**Kick-off: six-axis collaborative robot arm with two-finger gripper and 3D camera**

A rental firm wants arms that it can send to small packing and laboratory customers for weeks at a time. They pick bottles from a bench, set them down elsewhere and sometimes tip them. Units work two shifts, travel often, and are set up by people who didn't pack them. We plan 3,000 a year.

**Work**
- Reach 850 mm; payload 5 kg at the tool face, hand equipment included.
- Bottles 30 to 130 mm across, up to 2 kg. Each finger presses with at least 80 N and never more than 140 N. Full stroke within 4 s.
- Every joint turns a full turn each way, at 150°/s or more.
- The camera finds the bottles. Its aim adjusts by 10° each way and then stays put.

**Handling and safety**
- Complete unit at most 30 kg.
- When power fails, a standing arm holds its load and the bottle sinks no more than 40 mm. A technician can free any joint by hand.
- People will lean on an unpowered arm. It must give way without damage.
- Any joint is exchanged on the bench with hand tools within an hour.
- IP54 for the complete unit.

**Interfaces**
- The firm's benches have four M6 threads on a 122 mm square, centred 80 mm from the edge, and two M10 threads in the edge face, 100 mm apart and 85 mm below the top. The foot stays within 200 × 200 mm.
- The existing cabinet supplies 48 V at up to 10 A, with an RS-485 bus. Average use is 200 W.
- Tool face to ISO 9409-1-50-4-M6, with an eight-pin M8 socket for tools.

**Making it**
We have turning, milling, grinding and assembly in house. Regular suppliers cover castings, forgings, plastics, rubber, sheet metal, springs, gears, electronics, heat treatment and finishing.

The designer's answer:

## What a stretched arm asks of its joints

The hand equipment will weigh about 2.2 kg, which leaves 2.8 kg of the 5 kg for the bottle. Close to the worst case is the arm level and straight, with a 2 kg bottle held out in line, 1.19 m from the shoulder. I estimate 6.0 kg m for the links and 4.6 kg m for hand and bottle: 10.6 × 9.81 = 104 N m.

With the tool level, wrist 1 carries the bottle at 0.37 m and the gripper at about 0.22 m. With the camera that is about 12 N m, and up to 13 N m when the tool tilts and its 99.7 mm offset adds to the lever. Wrist 2 bears 12 N m when its own axis is level.

The links are 425 and 392.2 mm long, and the tool axis lies another 99.7 mm out. That gives 917 mm, so the arm works at 850 mm with its elbow still bent.

## Choices that shape the arm

| Question | Chosen | Rejected, and why |
|---|---|---|
| Joint sizes | Two, three of each | One size: motor and gear weigh 2.1 kg large and 0.5 kg small. Three large wrists add 4.8 kg at about 0.85 m, or 40 N m, and the shoulder then needs 144 N m. |
| Wires across joints | Twisted inside hollow axles | Slip rings: travel is limited to a turn each way, so wires can follow it without wearing contacts. |
| Holding without power | Pin between the arms of a star | Friction brake: it needs about 80 N of spring on linings of this size, and a magnet to beat it. The pin's spring gives 0.6 N. |
| Finger motion | Parallelogram links | Straight slides: 65 mm of travel each side makes a body over 130 mm wide. The linked head is about 80 mm. |
| Camera's place | On the hand | A stand: it must be set up and measured again at every customer. |

## Torque from motor to link

| | Axes 1 to 3 | Axes 4 to 6 |
|---|---|---|
| Motor | 1.6 N m | 0.3 N m |
| After 101:1, before losses | 162 N m | 30 N m |
| Gear: mean / repeated peak | 108 / 157 N m | 14 / 36 N m |
| Joint: rated / peak | 108 / 150 N m | 14 / 28 N m |
| Needed | 104 N m | 13 N m |

The gear sets the rating in both sizes. The small one is of a stronger grade, as the plain grade's mean of 11 N m is 2 N m short of what wrist 1 needs. With a quarter lost in the gear, the peaks need 2.0 and 0.37 N m from the motors, more than their rating, so they may last only moments. The small gear would bear 36 N m, but that takes 0.48 N m from its motor, so the controller stops at 28. At 180°/s the motor turns at 30 × 101 = 3,030 rpm, inside its 3,100. Each gear comes with a crossed roller bearing, which takes the tilting load.

The upper tube is 86 mm across with a 3 mm wall. If someone leans on the arm until the shoulder's clutch slips, at 272 N m, it sees 272,000 × 43 / 674,000 = 17 MPa, so strength doesn't decide its wall.

## Joints that come apart on a bench

At each coupling one side is a flange with keyholes. Ten M4 screws, or eight M3, stay in the other side. Their heads pass the keyholes, a 12° twist locks them, and an open spanner tightens them through a groove. At 272 N m of bending across the weaker axis the outermost M4 takes 272,000 × 35.4 / 6,464 = 1,490 N. A radial M3 screw in a notch stops the coupling from creeping back. A rubber band closes the groove, and at the turning joints a PTFE ring under it slides on the barrel's end.

## Holding, and giving way

A steel star sits on the motor shaft between two friction linings. A solenoid on the drive board holds a 7 mm pin down; without power a spring lifts it between the star's arms. Six arms let a large joint move at most 60 / 101 = 0.6°, and four let a small one move 0.9°. With shoulder, elbow and wrist 1 sagging together, the bottle sinks about 26 mm before the pins catch.

The linings slip at 2 × 0.35 × 160 N × 18 mm = 2.0 N m, or 204 N m at the joint, above the 104 N m to be held. A push from outside must also beat the quarter lost in the gear, so the joint gives way only at 204 / 0.75 = 272 N m. The gear survives 284 N m, which a friction of 0.37 already passes, so the large clutch spring must be softer. The small joints give way at 34 / 0.75 = 45 N m, against 70. With the cap off, a finger on the solenoid's button frees the joint.

## A grip that neither drops nor crushes

The 0.9 N m that the gear motor is allowed turns an M8 screw. With greased threads at a friction of 0.1 it pushes 0.9 / (0.20 + 0.41) mm = 1.5 kN. The nut drives two 13 mm levers on 80 mm links. On a 30 mm bottle that gives 750 × 13 × cos 24.5° / (80 × cos 11.5°) = 113 N. Wide open it would be over 300 N, so the gripper's controller lowers the current limit as the fingers open and holds 120 N.

The screw locks itself, so a bottle stays gripped without power. A hexagon key in its tip opens the fingers. The nut travels 15.2 mm, 12.2 turns, in 3.2 s at 225 rpm.

## Pieces at 3,000 arms a year

| Pieces | Material | Process, and what it asks |
|---|---|---|
| Joint housings, 9,000 of each size | aluminium A380 | die casting; walls of 2.8 and 2.7 mm, drafted ribs, bores milled |
| Elbow piece | aluminium A356 | gravity die casting; a sand core forms the inside, which turns a corner |
| Base, tubes, output flanges, tool flange | aluminium 6061 | turned; keyholes and threads, where there are any, milled |
| Motor shafts | steel C45 | turned, seats ground |
| Brake stars, pressure rings | steel C45 | stamped, hardened |
| Joint caps; camera shells | PC-ABS; ABS | injection moulded with draft |
| Grease shields | PBT-GF30 | injection moulded |
| Gaskets; bands | foam; NBR | die cut; moulded |
| Gripper shells, links, fingers | aluminium 6061 | milled, tumbled, anodised |
| Finger pads | EPDM on a steel core | vulcanised, two screws each |
| Lead screw, nut | stainless 303, brass C360 | turned; milled |
| Angle plate | steel S235, 10 mm | laser cut, bent, drilled |

Motors, gears, bearings, seals, encoders, solenoids, force sensor, tool changer, gripper motor, depth camera and warning labels are bought.

## One supply, and one cable outside

An average of 200 W at 48 V is 4.2 A, so one red and black pair feeds all six drive boards in turn, with a bus pair beside it. The pair is AWG18 as far as the elbow. A 3 A fuse there protects the thinner wrist wires.

The camera's 5 mm cable stays outside. Its plug is nearly 20 mm across and can't pass the wrists' 8 mm bores, and outside it is quickly replaced. Four loops between clips and ties let the joints turn.

## Building and exchanging

Each joint is built and tested alone, from its housing outward: first motor and brake, then gear and output flange on one side, and drive board, encoders and top plate on the other. The arm grows from the base by twisting on one joint or tube after another, leading the wires along. The caps close once the arm's wires are plugged in. The gripper hangs in its yoke with its back open until its lead is plugged in.

To exchange a joint, take off the caps, unplug the wires, cut their tie on the top plate, push the contacts out of the plugs so that they pass the axle, roll back the bands, take off the slit PTFE rings under them, back out the M3 locking screws, loosen the coupling screws and twist.

## Check against the brief

- **Reach 850 mm:** met, 917 mm to the tool axis.
- **Payload 5 kg:** 104 of 108 N m at the shoulder. That margin is thinner than the estimate of the masses is sure, so it is to be tested; 46 N m are left up to the peak for acceleration. Wrists 1 and 2 hold a 2 kg bottle near level with 12 to 13 of 14 N m. With the plain grade's 11 they could tip a bottle but not hold it there for long, so the stronger gears are worth their higher price. Against 13 N m from estimated masses 14 is thin, so the hand is to be weighed before the gears are ordered.
- **Bottles 30 to 130 mm:** met, 0 to 150 mm.
- **Finger force 80 to 140 N:** 113 to 120 N calculated. A thread friction of 0.15 would leave only 83 N, and the upper limit rests on current control; both are to be tested. **Missed if that control fails:** wide open fingers then close on a hand with over 300 N. A second force limit, independent of that controller, must stop the motor before a pad passes 140 N at any opening; how it follows the opening has to be worked out.
- **Stroke in 4 s:** met, 3.2 s.
- **Full turn each way:** **missed on the complete arm.** The joints have no stops, but the bench is in the way of the shoulder's turn, the elbow folds until the wrist meets the shoulder, and the camera meets wrist 1 at about 100° of wrist 2. The controller limits all three, and brings each to rest 10° before anything touches. Question to the firm: is the travel that remains enough for its work?
- **150°/s:** met, 180°/s.
- **Camera aim 10°:** met, 15° of tilt; its hold over two shifts is to be tested.
- **30 kg:** met, 26.1 kg estimated.
- **Sinking 40 mm:** 26 mm from standstill until the pins catch. The clutches may slip a little further as they stop the fall, so this is to be tested, as is the solenoids' force margin.
- **Freed by hand:** met, after taking off a cap. A freed shoulder falls with up to 104 N m, so a second person must hold the arm first, with up to 104 / 0.82 = 127 N at wrist 1. A label on the top plate, beside each button, says so.
- **Leaning on it:** the large clutches slip too close to their gears' limit, and wrist 3 gives way at 45 N m while the force sensor is rated for 30 N m. With the tool parallel to wrist 1's axis, no wrist gives way to a push across the fingertips, and on a straight arm that bends the sensor with about 272 / 0.82 × 0.29 = 96 N m before the shoulder slips. The sensor is therefore ordered with an overload limit of 100 N m; to be tested. **Missed on a bent arm:** with the upper arm upright and the forearm level the lever is only 0.392 m, so the shoulder slips at 272 / 0.392 = 694 N, and that bends the sensor with 694 × 0.29 = 201 N m. It must survive at least both. **Missed on an upright arm:** no joint gives way to a push along the shoulder's axis. What bearings and couplings stand there has to be worked out, and the firm asked how hard people lean.
- **Exchange within an hour:** to be tested.
- **IP54:** to be tested on the arm. **Missed on gripper and camera**, which have no seals. The camera needs them at its seam, window and socket, the gripper round its motor and board. Where the screw turns, the seals of its bearing have to keep water out, which is to be tested.
- **Bench and foot:** met, with holes to the firm's pattern; the foot with its cable gland and clip takes about 175 × 164 of the 200 × 200 mm.
- **48 V, 10 A, RS-485:** met for one joint at a time: lifting the stretched arm at 150°/s takes 104 × 2.62 / 0.75 = 363 W, or 7.6 A before the motor's losses. How fast several loaded joints may turn together has to be worked out. **200 W average:** to be tested.
- **Tool face and socket:** met, four M6 on a 50 mm circle and an eight-pin M8.
- **Two shifts, travel, set-up by others:** not shown. At 2,000 rpm the gears are rated for only 67 and 10 N m, so their life has to be worked out from the firm's cycle. A transport case is still to be designed, and tried with newcomers.

Two weak spots remain. Near a full turn the camera's cable bends on about 20 mm, where 50 mm is usual, so two-shift work there needs a guided cable pack, whose weight must still be added to the shoulder's 104 N m. The empty fingers have about 1.3 mm of play.

The model that follows doesn't have these yet:

- **Release waits for:** second force limit, softer large clutch springs, a force sensor that survives 201 N m and 694 N, seals, guided cable pack, transport case, the firm's answers on travel and leaning.

design.py (build123d, millimetres) builds the pieces and their assembly, and ends with product, the parts list, where each made piece names the folder of its shop programs. Its other words: bodies: what moves as one, the first standing still; joins: how the copies of a body hold; joints: a tree, each at 0 in the pose drawn; stops: copies that meet at the end of a range; loops: pins that close a linkage; couples: gears, screws, belts and cables; followers: pushed along until they touch; springs: their two ends; order: each copy with the way it comes from, and how far; show: about six seconds of the product at work; stands: false if it is held, hung or bolted down; mounted: what a wall, door or bench holds; yearly: how many are made in a year; spec: the ratings, loads, sizes and flows of such a product; drives: what moves each axis; tools: tool points with their payload; harnesses: wires and cables with their ends, holds and runs, cut to length. Part 1 of 4:

FILE: design.py
"""Six-axis collaborative arm, 850 mm reach and 5 kg payload, with a two-finger gripper and a 3D camera."""

import math
from collections import namedtuple
from functools import cache
from types import SimpleNamespace

from build123d import *


# ---- Links and pose
SHOULDER_HEIGHT, UPPER_ARM, FOREARM = 162.5, 425, 392.2
ELBOW_STEP, WRIST_1, WRIST_2, WRIST_3 = 130, 126.3, 99.7, 99.6
BASE_TURN = -59  # of the base on its plate
ARM_TURN, UPPER_ARM_LEAN, FOREARM_DROP, TOOL_TILT, WRIST_2_TURN, TOOL_TURN = 10.5, 7.5, 9.4, 1.1, -90, -17
CAMERA_ROLL = 2.3  # on its swivel
Plug = namedtuple("Plug", "series spot angle lead")  # a JST socket on a board, and the free length of the wires at its plug


# ---- Joints. z runs along the axis from the output to the cap, x to the side port; the origin is where the two cross.
class Large:
    name = "Large"
    r, port_r, wall, blend = 59, 58, 2.8, 5
    port, end, out = 61, -62, -76  # lip of the side port, end of the barrel, lip of the next link
    rim, rim_slope = 43, 16
    cap_top, cap_slope, cap_lean, cap_round, cap_wall = 60.5, 10, 13, 5, 2.2
    band = 13
    # Keyhole coupling
    flange_r, flange_t, sink, neck_r, port_bore, spigot_r, hollow = 56.5, 5, 1.5, 45, 44, 43.5, 40
    m, coupling_r, group, group_pitch, coupling_screw, tap, keyhole, boss_r = 4, 50, 5, 22.5, 14, 9.5, 9, 4
    alignment_at, alignment_back, alignment_r, alignment_screw, alignment_boss = 90 + 1.5 * group_pitch, 4.5, 57.8, 20, 5.4  # the alignment screw's angle, distance behind the lip, seat, length and boss
    # Strain wave gear, size 25
    gear, gear_r, seat, brim, outer_ring, ring, ring_r, pitch_r, cam_bore = 25, 55, -31, 3, 19.5, 11, 42.5, 31.75, 28
    gear_screws, gear_screw_r, gear_screw, ring_screw_r, ring_screw, ring_screw_sink = 12, 51, 30, 38.5, 25, 4.5
    # Motor and shaft
    stator_r, stack_z, stack, winding, gap_r, rotor_bore, sleeve = 42.5, -23, 18, 6, 26, 30, 3.2
    bearing, bearing_z, lip_bore, rear_wall, lip = (6805, 25, 37, 7), 2.5, 31, 4, 12.5
    shaft_bore, press, axle, axle_bore, bush, bush_bore = 21, 0.03, 19, 16, 22, 19.14
    shield_r, shaft_seal = 47.5, (37, 4)
    # Brake, encoders and board
    hub, hub_face, star_t, star_arms, arm_w, clip = 30, 14.5, 2, 6, 9, (28.6, 1.5)
    lining_d, lining_t, spring_d, spring_high, spring_free, spring_force = 42, 0.8, 36.4, 1.5, 3.6, 160  # two faces at a friction of 0.35 slip at 2 N m
    post_z, riser, board_r, disc_r, pin_long, guide_deep = 9, 15, 54.2, 25, 10.5, 10.7
    posts = [(37, 35, 18), (37, -35, 18), (-32, 35, 6), (-32, -35, 6)]  # x, y, last standoff
    dowel_at, dowel_gap, cap_ribs, cap_rib = 105, 0.3, (25, 85, 148), 4
    reader_at, solenoid_at, key_at, notch = 180, 108, 205, (44, 14)
    plugs = {"axle power": Plug("VH", (34, 3), 90, 50), "port power": Plug("VH", (35, -15), 90, 38), "axle bus": Plug("PH", (14, -46), 0, 70), "port bus": Plug("PH", (43.5, -24), 90, 45),
             "motor": Plug("VH", (36, 20), 90, 77), "wrist power": Plug("XH", (1, -46), 0, 68)}
    rated, peak = 108, 150  # N m; the gear bears 67 at 2000 rpm, a mean of 108, peaks of 157, and 284 in an emergency stop


class Small:
    name = "Small"
    r, port_r, wall, blend = 38, 37.2, 2.7, 5
    port, end, out = 46.7, -45, -53
    rim, rim_slope = 23.5, 22
    cap_top, cap_slope, cap_lean, cap_round, cap_wall = 54.5, 0, 3.6, 5, 2
    band = 7
    # Keyhole coupling
    flange_r, flange_t, sink, neck_r, port_bore, spigot_r, hollow = 36, 3.5, 1, 27.5, 27, 26, 17.5
    alignment_at, alignment_back, alignment_r, alignment_screw, alignment_boss = 0, 3.7, 37, 14, 6.4
    m, coupling_r, group, group_pitch, coupling_screw, tap, keyhole, boss_r = 3, 31.5, 4, 30, 10, 7, 7, 3.5
    # Strain wave gear, size 14
    gear, gear_r, seat, brim, outer_ring, ring, ring_r, pitch_r, cam_bore = 14, 35, -20, 2.5, 14, 7.5, 25, 17.8, 18
    gear_screws, gear_screw_r, gear_screw, ring_screw_r, ring_screw, ring_screw_sink = 8, 32, 22, 22, 20, 3.5
    # Motor and shaft
    stator_r, stack_z, stack, winding, gap_r, rotor_bore, sleeve = 25, -14.5, 10, 4, 15, 20, 2.6
    bearing, bearing_z, lip_bore, rear_wall, lip = (6802, 15, 24, 5), 1, 20, 3, 7.5
    shaft_bore, press, axle, axle_bore, bush, bush_bore = 11.5, 0.02, 10, 8, 12, 10.12
    shield_r, shaft_seal = 29, (26, 4)
    # Brake, encoders and board
    hub, hub_face, star_t, star_arms, arm_w, clip = 20, 9, 1.5, 4, 6, (19, 1.2)
    lining_d, lining_t, spring_d, spring_high, spring_free, spring_force = 28, 0.5, 24.4, 1, 2.4, 40  # two faces at a friction of 0.35 slip at 0.34 N m
    post_z, riser, board_r, disc_r, pin_long, guide_deep = 7, 10, 34.2, 15, 6.5, 7
    posts = [(30.3 * math.cos(math.radians(a)), 30.3 * math.sin(math.radians(a)), 13) for a in (60, 180, 300)]
    dowel_at, dowel_gap, cap_ribs, cap_rib = 112.5, 1.5, (22, 76, 152), 3
    reader_at, solenoid_at, key_at, notch = 232, 132, 160, (26, 10)
    plugs = {"axle power": Plug("XH", (1, 28.5), 0, 55), "port power": Plug("XH", (22, -16.6), 90, 41), "axle bus": Plug("PH", (3, -28), 0, 55), "port bus": Plug("PH", (20.5, -3), 90, 41),
             "motor": Plug("XH", (22, 16.6), 90, 62)}
    rated, peak = 14, 28  # N m; the gear bears 10 at 2000 rpm, a mean of 14, peaks of 36, and 70 in an emergency stop


RATIO, SPEED = 101, 180  # a gear of 100 to 1 with its flexspline held
TRAVEL = 360
KEYHOLE_TWIST = 12
DRAFT = 1.2
SEAT_PRESS, SEAT_BOND = 0.01, 0.03  # interference of what is pressed into aluminium, and play of a bonded bearing
BOARD_T, STANDOFF, TOP_PLATE_T = 1.6, 15, 1
TAB_W, TAB_ROOT, TAB_HIGH, TOP_PLATE_HOLE = 4, -4.6, 6, 13  # tie tab of the top plate
DISC_RISE, DISC_T = 4.4, 0.6  # above the board
COLLAR_WALL, DISC_HIGH, RING_HIGH, COLLAR_SCREW = 2.5, 3.5, 5.5, 1.5  # disc and ring come off by a set screw, and the board after them
READER_HIGH, OUTPUT_READER_T, READER_SCREWS = 8.4, 2.5, [(3.5, 7), (3.5, -7)]
BOARD_DOWEL, DOWEL_BOSS, DOWEL_HOLE, DOWEL_SLOT, READER_HOLE = (2, 8), 4.4, 2.05, 2.6, 2.6  # two dowels centre the board, and close holes set the readers on it
MOTOR_READER_PINS, OUTPUT_READER_PINS = ([(x, 1.5 * k) for k in range(-2, 3)] for x in (8.5, 11.5))  # spring contacts, which the readers' screws press on gold lands
SOLENOID_D, SOLENOID_HIGH, SOLENOID_OUT, SOLENOID_NOSE, PLUNGER, BUTTON_Z = 11, 12, 6.5, 5, 2, 16
BRAKE_PIN, BRAKE_STROKE, BRAKE_GAP, PIN_BOSS, PIN_WELL, PIN_TOE, PIN_VENT = 7, 2.5, 0.5, 11, (4, 5), 0.6, 2
PIN_OVERTRAVEL = 0.5  # room under the brake pin, so that the solenoid's plunger always reaches its own seat
PIN_SPRING = SimpleNamespace(wire=0.25, outer=3.5, coils=6, free=11, fitted=PIN_WELL[1] + PIN_OVERTRAVEL)  # 0.6 N with the brake on, 1 N with it off
PRESSURE_RING_T, HUB_FLAT = 1, 1
SHIELD_T, GATE_FLAT, BUSH_LONG, SEAL_WIDE, SEAL_STEP, LEAD_IN = 1, 0.8, 6, 3.5, 1, 0.5
SHIELD_SUNK = 0.2  # the grease shield lies behind the gear's seat, so that the gear is clamped on metal alone
SLIDE_PLAY, SLIDE_PRESS = 0.5, 0.3  # a slide ring stands clear of the output flange, and its lip squeezes the band
HEAT_RIBS, HEAT_PAD, HEAT_PAD_R = (60, 75), (8, 5, 1), 50  # under the large boards' bridges
GASKET_T, GASKET_SQUEEZE, BAND_STRETCH = 3, 1, 0.45  # closed-cell foam, self-adhesive toward the cap; the bands are drawn at their moulded size
BAND_PROUD, BAND_BEAD = 0.3, 0.8  # a bead runs round the middle of the small bands
BEAD, BEAD_HIGH, CAP_SEAT, CAP_NOTCH_R = 1.5, 2.5, 2, 3.6
CAP_RIB_T, CAP_RIB_IN, CAP_PLAY = 1.3, 2.2, 0.2  # ribs that reach into the barrel and centre the cap
SPIGOT, NOTCH_W, NOTCH_LONG, NOTCH_DEEP, ALIGNMENT_THREAD = 5, 3.1, 5, 4.6, 10.5  # an alignment screw locks each coupling by a notch in the flange's spigot
LUG = 12  # width of what is left of a large flange's spigot, which has to pass the barrel
PITCH = {2: 0.4, 2.5: 0.45, 3: 0.5, 4: 0.7, 5: 0.8, 6: 1, 8: 1.25}
CLEAR = {2: 2.4, 2.5: 2.9, 3: 3.4, 4: 4.5, 5: 5.5, 6: 6.6, 8: 8.5}
HEAD = {2: 3.8, 2.5: 4.5, 3: 5.5, 4: 7, 5: 8.5, 6: 10, 8: 13}

for j in (Large, Small):
    j.face = j.out - j.sink  # the output flange sinks into the next link's port
    j.outer_z = j.seat - j.brim - j.outer_ring
    j.ring_z = j.outer_z - j.ring
    j.front_z = j.ring_z - j.bearing[3]
    j.stack_top = j.stack_z + j.stack
    j.bearing_top = j.bearing_z + j.bearing[3]
    j.board_z = j.post_z + j.riser
    j.board_top = j.board_z + BOARD_T
    j.dowel_r, j.dowel_z = j.board_r - 3, j.board_z - j.dowel_gap
    j.disc_z = j.board_top + DISC_RISE
    j.magnet_z = j.board_top + READER_HIGH
    j.plate_z = j.board_top + STANDOFF
    j.plate_top = j.plate_z + TOP_PLATE_T
    j.star_z = j.hub_face + j.lining_t
    j.pressure_z = j.star_z + j.star_t + j.lining_t
    j.clip_z = j.pressure_z + PRESSURE_RING_T + j.spring_high
    j.star_r = j.disc_r + SOLENOID_OUT - PLUNGER / 2 - BRAKE_GAP
    j.pin_top = j.star_z - BRAKE_GAP
    j.pin_z = j.pin_top - j.pin_long
    j.pin_floor = j.pin_z - PIN_OVERTRAVEL
    j.guide_top = j.pin_floor + j.guide_deep
    j.shield_z = j.seat + SHIELD_SUNK
    j.seal_z = j.shield_z + SHIELD_T - j.shaft_seal[1] - LEAD_IN

# ---- Angle plate and base
PLATE_T, PLATE_HALF, PLATE_BEND, PLATE_LEG, PLATE_CORNER, PLATE_HOLES, PLATE_HOLE = 10, 76, 8, 110, 5, 122, 6.6
PLATE_INSIDE = 80  # of the leg that hangs over the table's edge
LEG_HOLES, LEG_HOLE_Z, LEG_HOLE = 100, -85, 11
BASE_R, BASE_SKIRT, BASE_CONE, BASE_BORE, BASE_TOP_WALL = 75.5, 22, 71, 54, 16
BASE_HIGH = SHOULDER_HEIGHT + Large.out
FOOT_CIRCLE, POCKET_FLOOR, POCKET_R, POCKET_FLANK, BOLT_WELL, BOLT_SEAT = 132, 27, 8.5, 62, 13.5, 20.5
DOWEL_CIRCLE, BASE_DOWEL_HOLE, GLAND_Z, GLAND_FACE, GLAND_SEAT, GLAND_THREAD = 132, (8.05, 9), 14, 73, 24, 11

# ---- Tubes, elbow and tool flange
TUBE_R, TUBE_WALL, FLARE_RIM, FLARE_END = 43, 3, 18, 33
TUBE_LONG = UPPER_ARM - 2 * Large.port
ELBOW_LIP, ELBOW_NECK, ELBOW_WALL = ELBOW_STEP + Large.out, 70, 4
FOREARM_R, FOREARM_WALL, END_COLLAR, END_SPIGOT, END_BORE = 37.5, 2.5, 11, 20, 23
FOREARM_LONG = FOREARM - Small.port - ELBOW_NECK - 2 * END_COLLAR
SPACER = WRIST_1 - WRIST_2
TOOL_R, TOOL_SEAM, TOOL_SOCKET_Z, TOOL_ALIGNMENT = 37.5, 35, 29, 90
TOOL_HIGH = WRIST_3 + Small.out
TOOL_SOCKET_HOLE, TOOL_SOCKET_FLAT, TOOL_SET_SPOT, TOOL_SET_SCREW = 8.1, 3.3, (0, 32), 8  # a set screw on the socket's flat holds its key one way
ISO_CIRCLE, ISO_SPIGOT, ISO_STEP, ISO_RECESS, ISO_DOWEL, ISO_THREAD = 50, 63, 6.5, 31.5, 6, 9  # ISO 9409-1-50-4-M6
FORCE_R, FORCE_HIGH, FORCE_SCREW_R, FORCE_SCREW_Z, FORCE_DOWEL_AT = 35, 16, 31.5, 40, 20  # the force sensor in the tool flange
TOOL_BOARD_R, TOOL_POSTS, TOOL_RISER, TOOL_NOTCH_AT = 25.5, [(20, 0), (-20, 0)], 3, 35
TOOL_PLUGS = {"power": Plug("XH", (-5, -16), 0, 24), "bus": Plug("PH", (5, -16), 0, 24), "socket": Plug("PH", (0, 9), 0, 28), "sensor": Plug("PH", (12, 8), 90, 42)}
TOOL_NETS = ["+24V", "GND", "TOOL_A", "TOOL_B"]
SOCKET_RAIL, SENSOR_RAIL = "+24V_TOOL", "+24V_SENSOR"  # behind their fuses on the tool board

# ---- Camera and its bracket, in the frame of the tool face
BRACKET_T, BRACKET_R, EAR_R, EAR_Y, EAR_T, EAR_CENTRE, EAR_SCREWS = 8, 37.5, 29, -64, 10, 4, 40
EAR_WELL, FOOT_WELL = (7.5, 4.5), (11, 6.5)
PILOT_HIGH, SMALL_DOWEL, POST_DOWEL, SWIVEL_FLAT = 4, (3, 8), 11, (5, 6)
SWIVEL_Z, SWIVEL_BALL, SWIVEL_SUNK, SWIVEL_SHANK = 17, 24, 5, 12
BALL_Y = EAR_Y - EAR_T + SWIVEL_SUNK
CLAMP_R, CLAMP_T, CLAMP_GAP, CLAMP_SCREWS, CLAMP_LOBE, CLAMP_THREAD, BALL_WAY = 14, 4.5, 0.5, 33, 5, 6.2, SWIVEL_BALL + 0.2
BALL_TILT, BALL_TURN = 15, 20  # how far the camera is aimed, each way
POST_D, POST_Z, POST_TOP = 35, -7, 36
FOOT_W, FOOT_LONG, FOOT_BACK, FOOT_SCREWS = 48, 48, 7, 36
CAMERA_Y, CAMERA_LONG, CAMERA_DEEP, CAMERA_WALL, CAMERA_CORNER = -114, 206, 58, 2.5, 4
CAMERA_TOP, CAMERA_END, CAMERA_SEAM, CAMERA_BOTTOM = -16, -33, -46, -63
CAMERA_SOCKET_X, CAMERA_SOCKET_Z, REVEAL, REVEAL_DEEP = -81, -24, 1.2, 0.8
CAMERA_SCREWS = (185, 37)
WINDOW, SENSOR = (110, 18), (120, 28, 18)
CAMERA_PILOT, HOOD_HOLE, HOOD_SEAT, SOCKET_HOLE, SOCKET_FLAT, SOCKET_WALL, SOCKET_SHANK = (2.3, 13.5), 3.2, 3, 12.2, 5.3, 7.5, 12

# ---- Gripper, in the frame of the tool face
CHANGER_R, CHANGER_SPLIT, CHANGER_END, CHANGER_SCREWS = 35.5, -20, -26, 44
YOKE_T, YOKE_W, CHEEK_T, CHEEK_END, CHEEK_SCREWS = 7, 35, 5, -82, [(y, z) for y in (-8, 8) for z in (-56, -74)]
BODY_TOP, NECK, BODY_HALF, BODY_CHAMFER = -33.5, 29.5, 21, 4.5
NECK_END, HEAD_SHOULDER, HEAD_JAW, HEAD_BOTTOM = (-123, 22), (41, -139, 18), (35, -171.5, 26), (-178, 90)  # corners of the head's outline, each with its radius
PARTING = BODY_HALF - BODY_CHAMFER  # the back shell is a lid, whose seam lies in the edge of the chamfer
MOUTH_Z, MOUTH_HALF, PINHOLE, PINHOLES = -142, 15, 2, [(-9.5, -157), (9.5, -157)]
BODY_SCREWS, BODY_SINK, BODY_THREAD = [(side * 21, z) for side in (-1, 1) for z in (-43, -129)], 2.24 * 3, 9  # ISO 10642
INNER_PIVOT, OUTER_PIVOT, LINK, PIN = (10.5, -167), (23.5, -144.5), 80, 4
INNER_R, INNER_HALF, OUTER_R, OUTER_END_R, OUTER_HALF = 5, 12.8, 5.5, 4, 8
FORK_SLOT, FORK_POCKET, FORK_WEB, TONGUE, TONGUE_HALF, HUB_LONG, HUB_HALF, SIDE_PLAY = 9, 24, 2.5, 10, 4, 8, 14.9, 0.1
RUNNING_FIT = 0.03  # of the links' pins and noses and the nut's guide
LINK_ANGLE, LINK_SHUT, LINK_OPEN = 11.5, 0.8, 72.3
LEVER, LEVER_LEVEL, NOSE_R, LEVER_WAIST = 13, 36, 4.5, 4.1
NUT_HALF, NUT_HIGH, NUT_WAIST, NUT_WIDE, NUT_RIB, GUIDE_ENDS = 14, 18.6, 5.5, 2 * MOUTH_HALF - 0.16, (9, 2), (-126, -161)
BLOCK_TOP, BLOCK_BOTTOM, BLOCK_HALF, BLOCK_WIDE, BLOCK_FLOOR, BLOCK_HOLE, BLOCK_WELL = -94, -121, 25, 2 * MOUTH_HALF - 0.06, 3, 19, (6, 2)
GRIP_MOTOR_D, GRIP_MOTOR_LONG, GRIP_MOTOR_SCREWS, SPINDLE_END = 34, 42, 28, -161
GRIP_BOARD, GRIP_BOARD_SCREWS, GRIP_PLUG = (34, 33), [(-12.5, 0), (12.5, 0)], Plug("PH", (0, 7), 0, 62)
GRIP_MOTOR_PINS, GRIP_ENCODER_PINS = [(9, -9), (9, -5.5)], [(1.5 * k, -13) for k in range(-4, 0)]  # drawn as far as the board
KNUCKLE = (OUTER_PIVOT[0] - INNER_PIVOT[0], OUTER_PIVOT[1] - INNER_PIVOT[1])
FINGER_R, FINGER_WAIST, FINGER_HALF = 5.5, 8, 8
TIP_W, TIP_LONG, TIP_BACK, TIP_FACE, TIP_SCREWS, TIP_SINK = 12, 38, 3, -2, [(-16, 0), (-29, 0)], 2.24 * 2.5  # ISO 10642
PAD_W, PAD_TOP, PAD_END, PAD_BACK, PAD_FACE, PAD_NOSE, PAD_EDGE, PAD_HEEL = 19, -6.5, -42, 1.5, -11.5, 9, 3, 7
PAD_CORE, PAD_CORE_TOP, PAD_THREAD = (7, 25, 8), -10.5, 3.8  # key steel, DIN 6880
TIP_ROOT, FORK_FLOOR = 2.5, KNUCKLE[1] - 7
KNUCKLE_RING = (7, 0.5)
COVER_T, COVER_IN, COVER_OUT, COVER_TOP, COVER_END, COVER_TAB = 2, -2, 18.5, -13.5, -75.5, (4, 13, -7.5)
COVER_PEG, PEG_HOLE, COVER_PEGS = (2.58, 4), (2.5, 4.5), [(1, -22), (1, -50)]
STRIP_T, INNER_STRIP, OUTER_STRIP = 1, (24, 8, 58), (14, 9, 72)  # width, and the ends from the upper pivot

CABLE_D = 5  # the camera's cable
CLIP_AT, CLIP_THREAD, CLIP_EYE, CLIP_W, CLIP_T = 203, 8, (8, 10), 7, 1.5  # its clip on the rim of the camera bracket
CLIP_FOOT, SPACER_CLIP_AT, SPACER_CLIP_TURN, PLATE_CLIP_AT, PLATE_CLIP_TURN = (12, 8), 63, 50, (60, -55), 60  # its adhesive clips on the wrist and on the plate's leg
FOREARM_LIE, UPPER_LIE, STRAP_LIE = (0, 0), (10, 22), (90, 0)  # its skew and tilt in the ties; the upper one throws its loop clear of the bench
UP, DOWN = (Align.CENTER, Align.CENTER, Align.MIN), (Align.CENTER, Align.CENTER, Align.MAX)
FLIP = Rot(180, 0, 0)


# ---- Helpers
def tan(degrees):
    return math.tan(math.radians(degrees))


def polar(r, degrees):
    return r * math.cos(math.radians(degrees)), r * math.sin(math.radians(degrees))


def circle_of(r, count, start=0.0):
    return [polar(r, start + 360 * k / count) for k in range(count)]


def frame(origin, x_dir, z_dir):
    return Plane(origin, x_dir, z_dir).location


def sloped(z, degrees):
    """A plane through (0, 0, z) that rises toward the side port."""
    return Plane((0, 0, z), (1, 0, tan(degrees)), (-tan(degrees), 0, 1))


def outline(*corners):
    """A closed sketch through corners (x, y), (x, y, "C", chamfer) or (x, y, "R", radius)."""
    with BuildSketch(mode=Mode.PRIVATE) as sketch:
        with BuildLine():
            Polyline(*[c[:2] for c in corners], close=True)
        make_face()
        for x, y, kind, size in (c for c in corners if len(c) == 4):
            (chamfer if kind == "C" else fillet)(sketch.vertices().sort_by_distance((x, y, 0))[0], size)
    return sketch.sketch


def turned(section, mode=Mode.ADD):
    """Revolves a section (radius, z) about z."""
    return revolve(Plane.XZ * section, Axis.Z, mode=mode)


def ring_section(inner, outer, low, high):
    return outline((inner, low), (outer, low), (outer, high), (inner, high))


def ring(inner, outer, low, high):
    with BuildPart() as part:
        turned(ring_section(inner, outer, low, high))
    return part.part


def drill(plane, spots, d, depth):
    """Holes from the plane, against its normal."""
    with Locations(*[plane.location * Pos(*spot) for spot in spots]):
        Cylinder(d / 2, depth, align=DOWN, mode=Mode.SUBTRACT)


def tap(plane, spots, m, depth):
    """Blind threads, with the tap drill's run-out of three pitches."""
    drill(plane, spots, m, depth)
    drill(plane, spots, m - PITCH[m], depth + 3 * PITCH[m])


def above(z):
    return Plane.XY.offset(z)


def below(z):
    """The underside at z; patterns on it are symmetric about x."""
    return Plane((0, 0, z), (1, 0, 0), (0, 0, -1))


def coupling_angles(j):
    return [side + (k - (j.group - 1) / 2) * j.group_pitch for side in (90, 270) for k in range(j.group)]


def coupling_spots(j):
    return [polar(j.coupling_r, a) for a in coupling_angles(j)]


def gear_spots(j):
    return circle_of(j.gear_screw_r, j.gear_screws, 180 / j.gear_screws)


def ring_spots(j):
    return circle_of(j.ring_screw_r, j.gear_screws, 180 / j.gear_screws)


def post_spots(j):
    return [post[:2] for post in j.posts]


def board_dowel_spots(j):
    return [polar(j.dowel_r, side * j.dowel_at) for side in (1, -1)]


def port_plane(x):
    return Plane((x, 0, 0), (0, 0, 1), (1, 0, 0))


def keyhole(j, angle):
    with BuildSketch(mode=Mode.PRIVATE) as hole:
        with BuildLine(mode=Mode.PRIVATE):
            slot = CenterArc((0, 0), j.coupling_r, angle, KEYHOLE_TWIST)
        SlotArc(slot, CLEAR[j.m])
        with Locations(polar(j.coupling_r, angle + KEYHOLE_TWIST)):
            Circle(j.keyhole / 2)
    return hole.sketch


def notch_outline(j):
    with BuildSketch(mode=Mode.PRIVATE) as notch:
        SlotCenterPoint((j.spigot_r - 1, 0), (j.spigot_r - NOTCH_LONG + NOTCH_W / 2, 0), NOTCH_W)
    return notch.sketch


def beside_lug():
    j = Large
    with BuildSketch(mode=Mode.PRIVATE) as scrap:
        Circle(j.port_bore)
        with Locations(Rot(0, 0, j.alignment_at) * Pos(j.spigot_r, 0)):
            Rectangle(2 * LUG, LUG, mode=Mode.SUBTRACT)
    return scrap.sketch


def keyholes(j, face, *more_notches):
    """Cuts the keyholes of a coupling flange, from its face inward, and the notches for the alignment screw."""
    extrude([(face * keyhole(j, a)).face() for a in coupling_angles(j)], j.flange_t, dir=face.z_dir, mode=Mode.SUBTRACT)
    extrude([(face.offset(-SPIGOT) * Rot(0, 0, a) * notch_outline(j)).face() for a in (j.alignment_at, *more_notches)], NOTCH_DEEP, dir=face.z_dir, mode=Mode.SUBTRACT)
    if j is Large:
        extrude(face * beside_lug(), SPIGOT, dir=-face.z_dir, mode=Mode.SUBTRACT)


def alignment_seat(j, lip, turn=0):
    return Plane(lip.location * Rot(0, 0, j.alignment_at + turn) * Pos(0, 0, -j.alignment_back) * port_plane(j.alignment_r).location * Rot(0, 0, 90))


def alignment_depth(j):
    return j.alignment_r - j.port_bore + 0.5


def alignment_hole(j, seat):
    drill(seat.offset(5), [(0, 0)], 6, 5)
    drill(seat, [(0, 0)], 3, alignment_depth(j))
    if j is Large:
        drill(seat, [(0, 0)], CLEAR[3], alignment_depth(j) - ALIGNMENT_THREAD)


def coupling_seat(j, lip):
    """The recess that centres a coupling flange, its threads, and the hole for the alignment screw."""
    drill(lip, [(0, 0)], 2 * j.flange_r, j.sink)
    tap(lip.offset(-j.sink), coupling_spots(j), j.m, j.tap)
    alignment_hole(j, alignment_seat(j, lip))


def flange_rim(j, lip=0.0):
    """Corners of a coupling flange, 0.06 under its recess, from the face round to the neck."""
    r, back = j.flange_r - 0.03, lip - j.sink + j.flange_t
    return [(r, lip - j.sink, "C", 0.3), (r, back), (j.neck_r, back)]


def spigot_corners(j, bore, face):
    """The spigot of a coupling flange, from its bore out to the flange's face."""
    return [(bore, face - SPIGOT, *("C", 0.5) * (j is Small)), (j.spigot_r, face - SPIGOT, "C", 0.5), (j.spigot_r, face)]


def fixed_coupling(j):
    """Corners of a tube's end: flange, groove for the screws' heads, and the step that the band lies on."""
    return [*flange_rim(j), (j.neck_r, j.band - 1), (j.flange_r - 0.03, j.band - 1), (j.flange_r - 0.03, j.band)]


def recess_corners(j, lip):
    return [(j.flange_r, lip), (j.flange_r, lip - j.sink)]


# ---- Standard parts
def socket(z, across, depth):
    with BuildSketch(above(z), mode=Mode.PRIVATE) as hexagon:
        RegularPolygon(across / 2, 6, major_radius=False)
    extrude(hexagon.sketch, -depth, mode=Mode.SUBTRACT)


def shank(m, length):
    return [(0, -length), (m / 2, -length, "C", 0.12 * min(m, 5)), (m / 2, 0)]


def make_cap_screw(m, length):  # ISO 4762
    with BuildPart() as screw:
        turned(outline(*shank(m, length), (HEAD[m] / 2, 0), (HEAD[m] / 2, m, "C", m / 10), (0, m)))
        socket(m, 0.8 * m, 0.55 * m)
    return screw.part


def make_button_screw(m, length):  # ISO 7380
    with BuildPart() as screw:
        turned(outline(*shank(m, length), (0.95 * m, 0), (0.95 * m, 0.15 * m), (0.7 * m, 0.55 * m, "R", 0.5 * m), (0, 0.55 * m)))
        socket(0.55 * m, 0.62 * m, 0.35 * m)
    return screw.part


def make_countersunk_screw(m, length):  # ISO 10642
    with BuildPart() as screw:
        turned(outline(*shank(m, length)[:2], (m / 2, -0.62 * m), (1.12 * m, 0), (0, 0)))
        socket(0, 0.62 * m, 0.45 * m)
    return screw.part


def make_set_screw(m, length):  # ISO 4026
    with BuildPart() as screw:
        turned(outline(*shank(m, length), (0, 0)))
        socket(0, m / 2, 0.6 * m)
    return screw.part


def make_dog_screw(m, length):  # ISO 4028
    dog = 0.35 * m
    with BuildPart() as screw:
        turned(outline((0, -length), (dog, -length), (dog, m / 4 - length), (m / 2, m / 4 - length, "C", 0.6), (m / 2, 0), (0, 0)))
        socket(0, m / 2, 0.6 * m)
    return screw.part


def make_tapping_screw():  # 2.9 x 13
    with BuildPart() as screw:
        turned(outline((0, -13), (0.3, -13), (1.45, -10.7), (1.45, 0), (2.75, 0), (2.75, 2.4, "R", 1), (0, 2.4)))
        socket(2.4, 2, 1.3)
    return screw.part


def make_coupling_screw(j):  # ISO 4017 with a captive washer, ISO 10644
    washer = 0.2 * j.m
    with BuildPart() as screw:
        turned(outline(*shank(j.m, j.coupling_screw - washer), (j.m, 0), (j.m, washer), (0, washer)))
        with BuildSketch(above(washer)):
            RegularPolygon(HEAD[j.m] / 2, 6, major_radius=False, rotation=30)
        extrude(amount=0.68 * j.m)
    return screw.part


def make_thin_nut(m):  # ISO 4035
    with BuildPart() as nut:
        with BuildSketch():
            RegularPolygon(HEAD[m] / 2, 6, major_radius=False)
        extrude(amount=m / 2)
        turned(outline((m / 2, 0), (HEAD[m] / 2 + 1.2, 0, "C", 1.3), (HEAD[m] / 2 + 1.2, m / 2, "C", 1.3), (m / 2, m / 2)), Mode.INTERSECT)
    return nut.part


def make_dowel(d, length):  # ISO 2338
    with BuildPart() as dowel:
        Cylinder(d / 2, length, align=UP)
        chamfer(dowel.edges().filter_by(GeomType.CIRCLE), 0.4)
    return dowel.part


def standoff_thread(length):
    return min(6, length - 1)


def make_standoff(length):  # M3, male and female
    with BuildPart() as standoff:
        with BuildSketch():
            RegularPolygon(2.75, 6, major_radius=False, rotation=30)
        extrude(amount=length)
        turned(outline(*shank(3, 6), (0, 0)))
        drill(above(length), [(0, 0)], 3, standoff_thread(length))
    return standoff.part


def make_clinch_nut():  # M2.5
    with BuildPart() as nut:
        turned(outline((1.25, -0.9), (2.1, -0.9), (2.1, 0), (3.15, 0), (3.15, 1.5), (1.25, 1.5)))
    return nut.part


def raceway(bearing, grow):
    """Corners of the inner ring's groove; the row of balls is drawn with the outer ring."""
    _, bore, outside, width = bearing
    r = bore / 2 + 0.16 * (outside - bore) + grow
    return [(r, 0), (r, 0.3 * width), (r - 0.1 * width, 0.5 * width, "R", 0.25 * width), (r, 0.7 * width), (r, width)]


def make_bearing_inner(bearing, land=0.0):
    _, bore, _, width = bearing
    with BuildPart() as inner:
        turned(outline(*raceway(bearing, land), (bore / 2, width, "C", 0.3), (bore / 2, 0, "C", 0.3)))
    return inner.part


def make_bearing_outer(bearing, land=0.0):
    _, _, outside, width = bearing
    with BuildPart() as outer:
        turned(outline(*raceway(bearing, land + 0.05), (outside / 2, width, "C", 0.3), (outside / 2, 0, "C", 0.3)))
    return outer.part


# ---- Joint housing
def blended(part, radius):
    """Rounds the crease in which two barrels meet."""
    fillet([e for e in part.edges() if e.geom_type == GeomType.BSPLINE], radius)


@cache
def housing_skin(j, stock=0.0):
    with BuildPart(mode=Mode.PRIVATE) as skin:
        Cylinder(j.r, 4 * j.r, rotation=(0, 0, 180))
        with Locations(port_plane(0)):
            Cylinder(j.port_r, 2 * j.r, align=UP)
        blended(skin, j.blend)
        split(bisect_by=sloped(j.rim, j.rim_slope), keep=Keep.BOTTOM)
        split(bisect_by=above(j.end - stock), keep=Keep.TOP)
        split(bisect_by=port_plane(j.port + stock), keep=Keep.BOTTOM)
    return skin.part


def drafted_finger(place, r_top, r_foot, high, length):
    """Cuts a drafted block with a round nose at the place; it hangs down from there and runs along x."""
    with BuildPart(mode=Mode.PRIVATE) as finger:
        half = outline((0, 0), (r_top, 0), (r_foot, -high), (0, -high))
        revolve(Plane.YZ * half, Axis.Z, 180)
        extrude(Plane.YZ * outline((-r_top, 0), (r_top, 0), (r_foot, -high), (-r_foot, -high)), length, dir=(1, 0, 0))
    add(place * finger.part, mode=Mode.SUBTRACT)


def drafted_rib(r, angle, width, top, foot, length, draft=DRAFT):
    """A rib with its nose at radius r that runs outward and widens toward its foot; taken from the room that a core forms."""
    drafted_finger(Rot(0, 0, angle) * Pos(r, 0, top), width / 2, width / 2 + (top - foot) * tan(draft), top - foot, length)


def coupling_room(j, depth):
    """The inside of a port with its screw bosses, from 2 outside the lip at z = 0."""
    mouth = j.port_r - j.wall
    with BuildPart(mode=Mode.PRIVATE) as room:
        turned(outline((0, 2), (mouth, 2), (mouth - (depth + 2) * tan(DRAFT), -depth), (0, -depth)))
        for a in coupling_angles(j):
            drafted_rib(j.coupling_r, a, 2 * j.boss_r, 3, -depth - 1, 10, 0.8)
        drafted_rib(j.port_bore + j.alignment_boss / 2 + 0.1, j.alignment_at, j.alignment_boss, 3, -depth - 1, 12, 0.8)
    return room.part


def pocket_floor(j):
    return j.seat + j.rear_wall


def barrel_bore(j):
    """Corners of the barrel's drafted inside, from above the rim to the floor of the pockets."""
    top, mouth = j.r + 4, j.r - j.wall
    return [(0, top), (mouth, top), (mouth - (top - pocket_floor(j)) * tan(0.8), pocket_floor(j))]


@cache
def cap_room(j):
    """The room under the cap: round the motor's sleeve, between ribs, screw bosses and posts"""
    floor, deck, sleeve, boss = pocket_floor(j), j.bearing_z + j.rear_wall, j.stator_r + j.sleeve, j.bearing[2] / 2 + 2.5
    with BuildPart(mode=Mode.PRIVATE) as room:
        *wall, foot = barrel_bore(j)
        turned(outline(*wall, (*foot, "R", 1.5), (sleeve + (deck - floor) * tan(DRAFT), floor, "R", 1.5), (sleeve, deck, "R", 1.5),
                       (boss + 0.3, deck, "R", 1.5), (boss, j.lip), (0, j.lip)))
        for k in range(j.gear_screws):
            drafted_rib(j.stator_r + 1, (k + 0.5) * 360 / j.gear_screws, 2 * j.m - 0.4, j.seat + j.tap + 5, floor - 1, 20)
        for x, y in post_spots(j):
            drafted_rib(j.stator_r + 1.2, math.degrees(math.atan2(y, x)), 6.4, j.post_z, floor - 1, 20)
        for side in (1, -1):
            drafted_rib(j.dowel_r, side * j.dowel_at, DOWEL_BOSS, j.dowel_z, floor - 1, 20)
            drafted_rib(j.stator_r + 1, side * j.dowel_at, DOWEL_BOSS + 1, deck - 2, floor - 1, 20)
        for a in HEAT_RIBS * (j is Large):
            drafted_rib(HEAT_PAD_R - 3.2, a, HEAT_PAD[1], j.board_z - HEAT_PAD[2], floor - 1, 20)
        with Locations((*solenoid_spot(j), deck - 1.5)):  # guide of the brake pin
            Cone(PIN_BOSS / 2 + 0.3, PIN_BOSS / 2, j.guide_top - deck + 1.5, align=UP, mode=Mode.SUBTRACT)
        with BuildSketch(above(deck - 1)):
            with Locations(Rot(0, 0, j.solenoid_at) * Pos(boss - 1.5, 0)):
                Rectangle(j.disc_r + SOLENOID_OUT - boss, 7, align=(Align.MIN, Align.CENTER))
        extrude(amount=j.lip - deck + 0.5, taper=2, mode=Mode.SUBTRACT)
        for a in ((90, 116, 150, 180, 210, 244, 270) if j is Large else (90, 135, 225, 270)):
            drafted_rib(j.r - j.wall - 2.6, a, 2, j.board_z - 9, floor - 1, 6)
        with BuildSketch(above(j.stack_top + 0.5)):  # way of the motor's leads through the sleeve
            with Locations((j.stator_r + 0.5, 0)):
                RectangleRounded(11, 11, 2)
        extrude(amount=deck - j.stack_top, taper=-3)
    return room.part


@cache
def port_room(j):
    """The inside of the side port, as far as the barrel's bore and the wall round the gear"""
    with BuildPart(mode=Mode.PRIVATE) as room:
        add(port_plane(j.port) * coupling_room(j, j.port - 0.3 * j.r))
        (_, top), (mouth, _), (foot, floor) = barrel_bore(j)
        turned(outline((0, top), (mouth - 0.3, top), (foot - 0.3, floor + 2), (j.r - 0.4, floor + 1.8), (j.r - 0.4, j.end), (0, j.end)), Mode.SUBTRACT)
    return room.part


def gear_bores(j):
    """The machined steps from the barrel's end inward: diameter, floor and lead-in of each"""
    return {"seal's seat": (2 * (j.gear_r + SEAL_STEP), j.end + SEAL_WIDE, LEAD_IN), "gear's seat": (2 * j.gear_r, j.seat, 0), "shield's seat": (2 * j.shield_r, j.shield_z + SHIELD_T, 0),
            "stator's seat": (2 * j.stator_r, j.stack_top, LEAD_IN), "room for the windings": (2 * j.stator_r - 2.4, j.bearing_z, 0),
            "bearing's seat": (j.bearing[2] + SEAT_BOND, j.bearing_top, LEAD_IN), "shaft's way": (j.lip_bore, j.lip, 0)}


def gear_room_section(j):
    corners = [(0, j.end)]
    for d, floor, lead in gear_bores(j).values():
        mouth = corners[-1][1]
        corners += [(d / 2 + lead, mouth)] * bool(lead) + [(d / 2, mouth + lead), (d / 2, floor)]
    return outline(*corners, (0, j.lip))


def make_housing(j):
    with BuildPart() as housing:
        add(housing_skin(j))
        add(cap_room(j), mode=Mode.SUBTRACT)
        add(port_room(j), mode=Mode.SUBTRACT)
        turned(gear_room_section(j), Mode.SUBTRACT)
        drill(above(j.guide_top), [solenoid_spot(j)], BRAKE_PIN - 0.2, j.guide_top - j.pin_floor)
        drill(above(j.guide_top), [solenoid_spot(j)], BRAKE_PIN, j.guide_top - j.pin_floor - PIN_TOE + 0.1)
        drill(above(j.pin_floor), [solenoid_spot(j)], PIN_VENT, j.pin_floor - j.bearing_z)  # the pin draws its air from the motor's room
        drill(above(j.dowel_z), board_dowel_spots(j), BOARD_DOWEL[0], BOARD_DOWEL[1] / 2)
        tap(below(j.seat), gear_spots(j), j.m, j.tap)
        tap(above(j.post_z), post_spots(j), 3, 7)
        coupling_seat(j, port_plane(j.port))
    return housing.part


def make_large_housing():
    return make_housing(Large)


def make_small_housing():
    return make_housing(Small)


# ---- Cap and gasket
def cap_plane(j):
    return sloped(j.rim, j.rim_slope).offset(GASKET_T - GASKET_SQUEEZE)


def cap_seat(j, post):
    """Where the cap lies on a post."""
    return j.plate_top + post[2]


@cache
def cap_dome(j, inset):
    """A cone on the housing's rim, tipped toward the port: its wall leans in most on the tall side."""
    tip, taper, r = (j.cap_lean - DRAFT) / 2, tan((j.cap_lean + DRAFT) / 2), j.r + 0.5
    across, along = polar(r * math.hypot(1, tan(j.rim_slope)), j.rim_slope + tip)
    crest = across - along * taper  # the cone's radius where the rim is highest
    place = Pos(r, 0, j.rim + r * tan(j.rim_slope)) * Rot(0, tip, 0) * Pos(-crest, 0, 0)
    with BuildPart(mode=Mode.PRIVATE) as dome:
        with Locations(place):
            Cone(crest - inset + 60 * taper, crest - inset - 60 * taper, 120)
        split(bisect_by=sloped(j.cap_top, j.cap_slope).offset(-inset), keep=Keep.BOTTOM)
        fillet(dome.faces().filter_by(GeomType.PLANE).sort_by(Axis.Z)[-1].edges(), j.cap_round - inset)
        split(bisect_by=sloped(j.rim, j.rim_slope), keep=Keep.TOP)
    return dome.part


def cap_notches(j, r, rise):
    """Notches for the screws, open to the side."""
    for post in j.posts:
        x, y, high = *post[:2], 25
        drafted_finger(Pos(x, y, cap_seat(j, post) + rise + high) * Rot(0, 0, math.degrees(math.atan2(y, x))), r + high * tan(2), r, high, 20)


@cache
def cap_outside(j):
    plane = cap_plane(j)
    with BuildPart(mode=Mode.PRIVATE) as bead:
        turned(outline((0, 0), (j.r + BEAD + 0.7, 0), (j.r + BEAD + 0.7 - 80 * tan(DRAFT), 80), (0, 80)))
        split(bisect_by=plane.offset(BEAD_HIGH), keep=Keep.BOTTOM)
        fillet(bead.faces().filter_by(GeomType.PLANE).sort_by(Axis.Z)[-1].edges(), 0.6)
    with BuildPart(mode=Mode.PRIVATE) as cap:
        add(cap_dome(j, 0))
        if j is Small:  # a slim rib and a label field on the tall side
            for middle, arc, top in ((180, 4, 44), (155, 24, 31)):
                section = outline((j.r - 5, 10), (j.r + 1.3, 10), (j.r + 1.3 - (top - 10) * tan(3.6), top), (j.r - 5, top))
                revolve(Rot(0, 0, middle - arc / 2) * (Plane.XZ * section), Axis.Z, arc)
        cap_notches(j, CAP_NOTCH_R, CAP_SEAT)
        add(bead.part)
        split(bisect_by=plane, keep=Keep.TOP)
    return cap.part


def cap_rib_r(j):
    return j.r - j.wall - CAP_PLAY


def cap_rib(j, angle):
    """It runs down the cap's wall; its tongue, with a lead-in, passes the gasket and bears in the barrel's drafted bore"""
    rim = j.rim + polar(cap_rib_r(j), angle)[0] * tan(j.rim_slope)
    outer = cap_rib_r(j) - (barrel_bore(j)[0][1] - rim) * tan(0.8)
    tip, root, high = rim - CAP_RIB_IN, rim + GASKET_T + 0.5, 50
    lean = high * tan(0.6)
    with BuildPart(mode=Mode.PRIVATE) as rib:
        extrude(Plane.XZ * outline((outer - j.cap_rib, tip), (outer - 0.03, tip, "C", 0.8), (outer + 0.04, root), (j.r + 1, root), (j.r + 1, tip + high), (outer - j.cap_rib - lean, tip + high)), 2, both=True)
        extrude(Plane.YZ * outline((-CAP_RIB_T / 2, tip), (CAP_RIB_T / 2, tip), (CAP_RIB_T / 2 + lean, tip + high), (-CAP_RIB_T / 2 - lean, tip + high)), j.r + 1, dir=(1, 0, 0), mode=Mode.INTERSECT)
    return Rot(0, 0, angle) * rib.part


@cache
def cap_ribs(j):
    return [cap_rib(j, side * a) for a in j.cap_ribs for side in (1, -1)]


def cap_tongues(j):
    return [split(rib, cap_plane(j), Keep.BOTTOM, mode=Mode.PRIVATE) for rib in cap_ribs(j)]


@cache
def cap_inside(j):
    with BuildPart(mode=Mode.PRIVATE) as room:
        add(cap_dome(j, j.cap_wall))
        cap_notches(j, CAP_NOTCH_R + 1.6, 0)
        add(cap_ribs(j), mode=Mode.SUBTRACT)
    return room.part


def make_cap(j):
    with BuildPart() as cap:
        add(cap_outside(j))
        add(cap_inside(j), mode=Mode.SUBTRACT)
        add(cap_tongues(j))
        for post in j.posts:
            drill(above(cap_seat(j, post) + CAP_SEAT), [post[:2]], CLEAR[3], CAP_SEAT)
    return cap.part


def make_large_cap():
    return make_cap(Large)


def make_small_cap():
    return make_cap(Small)


def make_gasket(j):
    stretch = math.hypot(1, tan(j.rim_slope))
    with BuildPart() as gasket:
        with BuildSketch():
            Ellipse((j.r + 0.8) * stretch, j.r + 0.8)
            Ellipse((j.r - 2.6) * stretch, j.r - 2.6, mode=Mode.SUBTRACT)
        extrude(amount=GASKET_T)
    return gasket.part


def make_large_gasket():
    return make_gasket(Large)


def make_small_gasket():
    return make_gasket(Small)


# ---- Motor, gear and output
def make_stator(j):
    with BuildPart() as stator:
        turned(ring_section(j.gap_r + 0.5, j.stator_r - 0.025, j.stack_z, j.stack_top))
        with Locations(above(j.stack_z)), PolarLocations(j.gap_r + 0.5, 18):
            Box(2.4, 1.2, j.stack, align=UP, mode=Mode.SUBTRACT)
    return stator.part


def make_windings(j):
    inner, outer = j.gap_r + 1.8, j.stator_r - 2.2
    with BuildPart() as windings:
        for root, tip in ((j.stack_z, j.stack_z - j.winding), (j.stack_top, j.stack_top + j.winding)):
            turned(outline((inner, root), (outer, root), (outer, tip, "C", 1), (inner, tip, "C", 1)))
            with Locations(above(tip)), PolarLocations((inner + outer) / 2, 18, 10):
                Box(outer - inner + 2, 0.8, 1.5 * j.winding, mode=Mode.SUBTRACT)
    return windings.part


def make_rotor(j):
    with BuildPart() as rotor:
        turned(ring_section(j.rotor_bore / 2, j.gap_r, j.stack_z - 1, j.stack_top + 1))
        with Locations(above(j.stack_z - 1)), PolarLocations(j.gap_r, 16):
            Box(4, 0.5, j.stack + 2, align=UP, mode=Mode.SUBTRACT)
    return rotor.part


def shaft_end_r(j):
    return j.bearing[1] / 2 - 0.25


def shaft_seats(j):
    """Ground radii: of the journals, k5, and under the cam and the encoder hub, pressed."""
    return j.bearing[1] / 2 + 0.004, (j.cam_bore + j.press) / 2, shaft_end_r(j) + j.press / 2


def rotor_seat(j):
    """Ground radius under the bonded rotor, on which the grease seal runs too."""
    return j.rotor_bore / 2 - 0.015


def shaft_section(j, stock=0.0):
    journal, cam, end = (r + stock for r in shaft_seats(j))
    rotor, lead = rotor_seat(j) + stock, (0.3 if j is Large else 0.15) + stock
    front, back, collar, shoulder = j.front_z + 0.3, j.disc_z + DISC_HIGH, j.rotor_bore / 2 + 1.5, j.bearing[1] / 2 + 1.3
    return outline((j.shaft_bore / 2, front), (journal, front, "C", 0.4 + stock), (journal, j.ring_z), (cam, j.ring_z, "C", lead), (cam, j.outer_z), (rotor, j.outer_z, "C", lead),
                   (rotor, j.stack_top + 1), (collar, j.stack_top + 1), (collar, j.bearing_z - 2), (shoulder, j.bearing_z - 2), (shoulder, j.bearing_z),
                   (journal, j.bearing_z), (journal, j.bearing_top - 1), (end, j.bearing_top - 0.2), (end, back, "C", 0.4 + stock),
                   (j.bush / 2, back, "C", 0.3), (j.bush / 2, back - BUSH_LONG), (j.shaft_bore / 2, back - BUSH_LONG))


def make_shaft(j):
    with BuildPart() as shaft:
        turned(shaft_section(j))
    return shaft.part


def make_large_motor_shaft():
    return make_shaft(Large)


def make_small_motor_shaft():
    return make_shaft(Small)


def make_axle_bush(j):
    """Steadies the hollow axle in the motor's shaft, next to the encoder ring. Pressed in, its bore closes to E10: 0.1 of play, and 0.07 when warm."""
    with BuildPart() as bush:
        turned(outline((j.bush_bore / 2, -BUSH_LONG, "C", 0.3), (j.bush / 2 + 0.02, -BUSH_LONG, "C", 0.15), (j.bush / 2 + 0.02, 0), (j.bush_bore / 2, 0)))
    return bush.part

def make_grease_shield(j):
    """The wall between gear and motor; its rim is bonded in behind the flexspline's brim, and its cup holds the shaft's seal."""
    t, cup, top, rim = SHIELD_T, j.shaft_seal[0] / 2, j.shield_z + SHIELD_T, j.shield_r - 0.05
    with BuildPart() as shield:
        turned(outline((rim, top), (rim, j.shield_z), (cup + t + 0.45, j.shield_z, "R", 0.5), (cup + t + 0.3, j.seal_z - t, "R", 0.5), (cup - 2, j.seal_z - t), (cup - 2, j.seal_z),
                       (cup, j.seal_z), (cup, top, "C", LEAD_IN)))
        split(bisect_by=Plane.XZ.offset(j.shield_r - GATE_FLAT), keep=Keep.BOTTOM)  # room for the gate's stub
    return shield.part


def make_large_grease_shield():
    return make_grease_shield(Large)


def make_small_grease_shield():
    return make_grease_shield(Small)


def lip_seal(inner, outer, wide):
    """Its back lies at z = 0, and its lip points up to the grease."""
    with BuildPart() as seal:
        turned(outline((inner + 0.8, 0), (outer, 0), (outer, wide, "C", 0.3), (outer - 1, wide), (outer - 1, 1.2), (inner + 1.5, 1.2), (inner + 0.9, wide - 0.5), (inner, wide - 0.5), (inner, wide - 1.3)))
    return seal.part


def make_shaft_seal(j):
    return lip_seal(rotor_seat(j), j.shaft_seal[0] / 2, j.shaft_seal[1])


def make_wave_washer(j):  # drawn flat at its fitted height
    return ring(j.lip_bore / 2 + 0.1, j.bearing[2] / 2 - 0.1, j.front_z - 1, j.front_z)


def make_wave_generator(j):
    """The oval cam in its thin ball bearing, drawn round"""
    low, high, race = j.ring_z + 1, j.outer_z, j.pitch_r - 0.6
    with BuildPart() as cam:
        turned(ring_section(j.cam_bore / 2, race, low, high))
        for z in (low, high - 1):
            turned(ring_section(0.8 * race, race - 1, z, z + 1), Mode.SUBTRACT)
    return cam.part


def make_flexspline(j):
    inner, clamp = j.pitch_r - 0.45, j.neck_r + 0.3
    with BuildPart() as hat:
        turned(outline((inner, j.ring_z + 0.8), (j.pitch_r + 0.2, j.ring_z + 0.8), (j.pitch_r + 0.2, j.outer_z), (j.pitch_r, j.outer_z + 1), (j.pitch_r, j.seat - 1.2),
                       (clamp, j.seat - 1.2), (clamp, j.seat - j.brim), (j.gear_r - 0.02, j.seat - j.brim), (j.gear_r - 0.02, j.seat, "C", 0.4), (clamp, j.seat),
                       (clamp, j.seat - 0.6), (inner, j.seat - 0.6)))
        drill(above(j.seat), gear_spots(j), CLEAR[j.m], j.brim)
    return hat.part


def race_corners(j, r):
    """The vee on which the crossed rollers run."""
    middle, half = j.outer_z + j.outer_ring / 2, j.m - 1
    return [(r, middle - half), (r + half, middle), (r, middle + half)]


def make_output_bearing_outer(j):
    inner, top = j.neck_r - 0.4, j.seat - j.brim
    with BuildPart() as outer:
        turned(outline((inner, j.outer_z), *race_corners(j, inner), (inner, top), (j.gear_r - 0.02, top), (j.gear_r - 0.02, j.outer_z)))
        drill(above(top), gear_spots(j), CLEAR[j.m], j.outer_ring)
    return outer.part


def make_output_bearing_inner(j):
    outer, top = j.neck_r - 0.6, j.seat - j.brim
    with BuildPart() as inner:
        turned(outline((outer, j.outer_z), *race_corners(j, outer), (outer, top), (j.pitch_r + 1, top), (j.pitch_r + 1, j.outer_z)))
        drill(below(j.outer_z), ring_spots(j), j.m, j.tap)
    return inner.part


def make_circular_spline(j):
    with BuildPart() as spline:
        turned(outline((j.pitch_r + 0.35, j.ring_z), (j.ring_r - 0.02, j.ring_z, "C", 0.5), (j.ring_r - 0.02, j.outer_z), (j.pitch_r + 0.35, j.outer_z)))
        drill(above(j.outer_z), ring_spots(j), CLEAR[j.m], j.ring)
    return spline.part


def make_output_seal(j):
    return lip_seal(j.neck_r, j.gear_r + SEAL_STEP, SEAL_WIDE)


def tool_notches(j):
    """A small output flange has a second notch, for the tool flange's alignment screw."""
    return [TOOL_ALIGNMENT] * (j is Small)


def output_flange_section(j):
    collar, seat_r, floor = j.end + 6, j.bearing[2] / 2, j.front_z - 1
    spigot = [(j.hollow, j.face), *spigot_corners(j, j.hollow, j.face)]
    return outline((j.axle / 2, j.face, "C", 0.5), *spigot, *flange_rim(j, j.out), (j.neck_r, collar, "C", 0.6), (j.ring_r, collar, "C", 0.4), (j.ring_r, j.ring_z),
                   (seat_r, j.ring_z, "C", 0.4), (seat_r, floor), (j.axle / 2, floor))


def make_output_flange(j):
    with BuildPart() as flange:
        turned(output_flange_section(j))
        keyholes(j, above(j.face), *tool_notches(j))
        drill(below(j.face), ring_spots(j), CLEAR[j.m], j.ring_z - j.face)
        drill(below(j.face - SPIGOT), ring_spots(j), 2 * j.m, SPIGOT + j.ring_screw_sink)
    return flange.part


def make_large_output_flange():
    return make_output_flange(Large)


def make_small_output_flange():
    return make_output_flange(Small)


def axle_section(j):
    r, top = j.axle / 2 - 0.02, j.magnet_z + RING_HIGH
    return outline((j.axle_bore / 2, j.face - 1.5, "C", 0.8), (r + 3, j.face - 1.5, "C", 0.3), (r + 3, j.face), (r, j.face), (r, top, "C", 0.3), (j.axle_bore / 2, top, "C", 0.4))


def make_axle(j):
    with BuildPart() as axle:
        turned(axle_section(j))
    return axle.part


def make_large_hollow_axle():
    return make_axle(Large)


def make_small_hollow_axle():
    return make_axle(Small)


def slide_ring_section(j):
    outer, top = j.flange_r - 0.03, j.end - j.out  # the band presses it on the barrel's end, where it slides and shuts the screws' groove
    foot, lip = j.flange_t - j.sink + SLIDE_PLAY, j.band - SLIDE_PRESS
    return outline((outer - 1.2, foot), (outer, foot), (outer, lip), (j.port_r, lip), (j.port_r, top), (outer - 1.2, top))


def make_slide_ring(j):
    with BuildPart() as slide_ring:
        turned(slide_ring_section(j))
    return slide_ring.part


def make_large_slide_ring():
    return make_slide_ring(Large)


def make_small_slide_ring():
    return make_slide_ring(Small)


def make_band(j):
    inner, outer = j.flange_r - BAND_STRETCH, j.port_r + BAND_PROUD
    with BuildPart() as band:
        turned(outline((inner, 0), (outer, 0, "R", 0.5), (outer, j.band, "R", 0.5), (inner, j.band)))
        if j is Small:
            with Locations((0, 0, j.band / 2)):
                Torus(outer - BAND_BEAD / 2, BAND_BEAD)
    return band.part


def make_large_band():
    return make_band(Large)


def make_small_band():
    return make_band(Small)


# ---- Brake, encoders, board and top plate
def clip_groove(j):
    """Floor and flanks; the spring holds the circlip against the upper one."""
    return j.clip[0] / 2, j.clip_z - 0.1, j.clip_z + j.clip[1]


def hub_section(j, stock=0.0):
    r, nose, bore, (floor, low, high) = j.hub / 2 - 0.05, j.bearing[1] / 2 + 1.3, shaft_end_r(j) - stock, clip_groove(j)
    return outline((bore, j.bearing_top, "C", 0.3 + stock), (nose, j.bearing_top), (nose, j.lip + 0.5), (j.lining_d / 2, j.lip + 0.5), (j.lining_d / 2, j.hub_face), (r, j.hub_face),
                   (r, low), (floor, low), (floor, high), (r, high), (r, j.disc_z, "C", 0.3), (bore, j.disc_z))


def hub_flats(j):
    """Distance from the axis and lower end of the two flats that drive the pressure ring."""
    return j.hub / 2 - HUB_FLAT, j.star_z + j.star_t


def make_hub(j):
    flat, low = hub_flats(j)
    with BuildPart() as hub:
        turned(hub_section(j))
        with Locations(above(low)), PolarLocations(flat + 2, 2, 90):
            Box(4, j.hub, j.disc_z - low, align=UP, mode=Mode.SUBTRACT)
    return hub.part


def make_large_encoder_hub():
    return make_hub(Large)


def make_small_encoder_hub():
    return make_hub(Small)


def make_brake_star(j):
    root = j.lining_d / 2 + 1
    with BuildPart() as star:
        with BuildSketch() as sketch:
            Circle(root)
            with PolarLocations(j.star_r / 2, j.star_arms, j.solenoid_at + 180 / j.star_arms):
                Rectangle(j.star_r, j.arm_w)
            Circle(j.star_r - 0.01, mode=Mode.INTERSECT)
            fillet([v for v in sketch.vertices() if math.hypot(v.X, v.Y) > root + 1 and abs(v.Y) > 0.01], 0.8)
            fillet([v for v in sketch.vertices() if abs(math.hypot(v.X, v.Y) - root) < 0.01], 2)
            Circle(j.hub / 2 + 0.1, mode=Mode.SUBTRACT)
        extrude(amount=j.star_t)
    return star.part


def make_large_brake_star():
    return make_brake_star(Large)


def make_small_brake_star():
    return make_brake_star(Small)


def make_brake_lining(j):
    return ring(j.hub / 2 + 0.2, j.lining_d / 2, 0, j.lining_t)


def make_pressure_ring(j):
    with BuildPart() as pressure_ring:
        with BuildSketch(mode=Mode.PRIVATE) as bore:
            Circle(j.hub / 2 + 0.1)
            Rectangle(j.lining_d, 2 * hub_flats(j)[0] + 0.2, mode=Mode.INTERSECT)
        Cylinder(j.lining_d / 2, PRESSURE_RING_T, align=UP)
        extrude(bore.sketch, PRESSURE_RING_T, mode=Mode.SUBTRACT)
    return pressure_ring.part


def make_large_pressure_ring():
    return make_pressure_ring(Large)


def make_small_pressure_ring():
    return make_pressure_ring(Small)


def make_clutch_spring(j):  # drawn flat at its fitted height
    return ring(j.hub / 2 + 0.2, j.spring_d / 2, 0, j.spring_high)


def make_circlip(j):  # DIN 471
    groove, thick = j.clip
    with BuildPart() as clip:
        with BuildSketch():
            with Locations((-0.5, 0)):
                Circle(groove / 2 + 0.1 * j.hub)
            with Locations((groove / 2 + 1.5, 0)):
                RectangleRounded(5, 9, 1.5)
            Circle(groove / 2, mode=Mode.SUBTRACT)
            Rectangle(groove, 1.5, align=(Align.MIN, Align.CENTER), mode=Mode.SUBTRACT)
            with Locations((groove / 2 + 2, 2.6), (groove / 2 + 2, -2.6)):
                Circle(1, mode=Mode.SUBTRACT)
        extrude(amount=thick)
    return clip.part
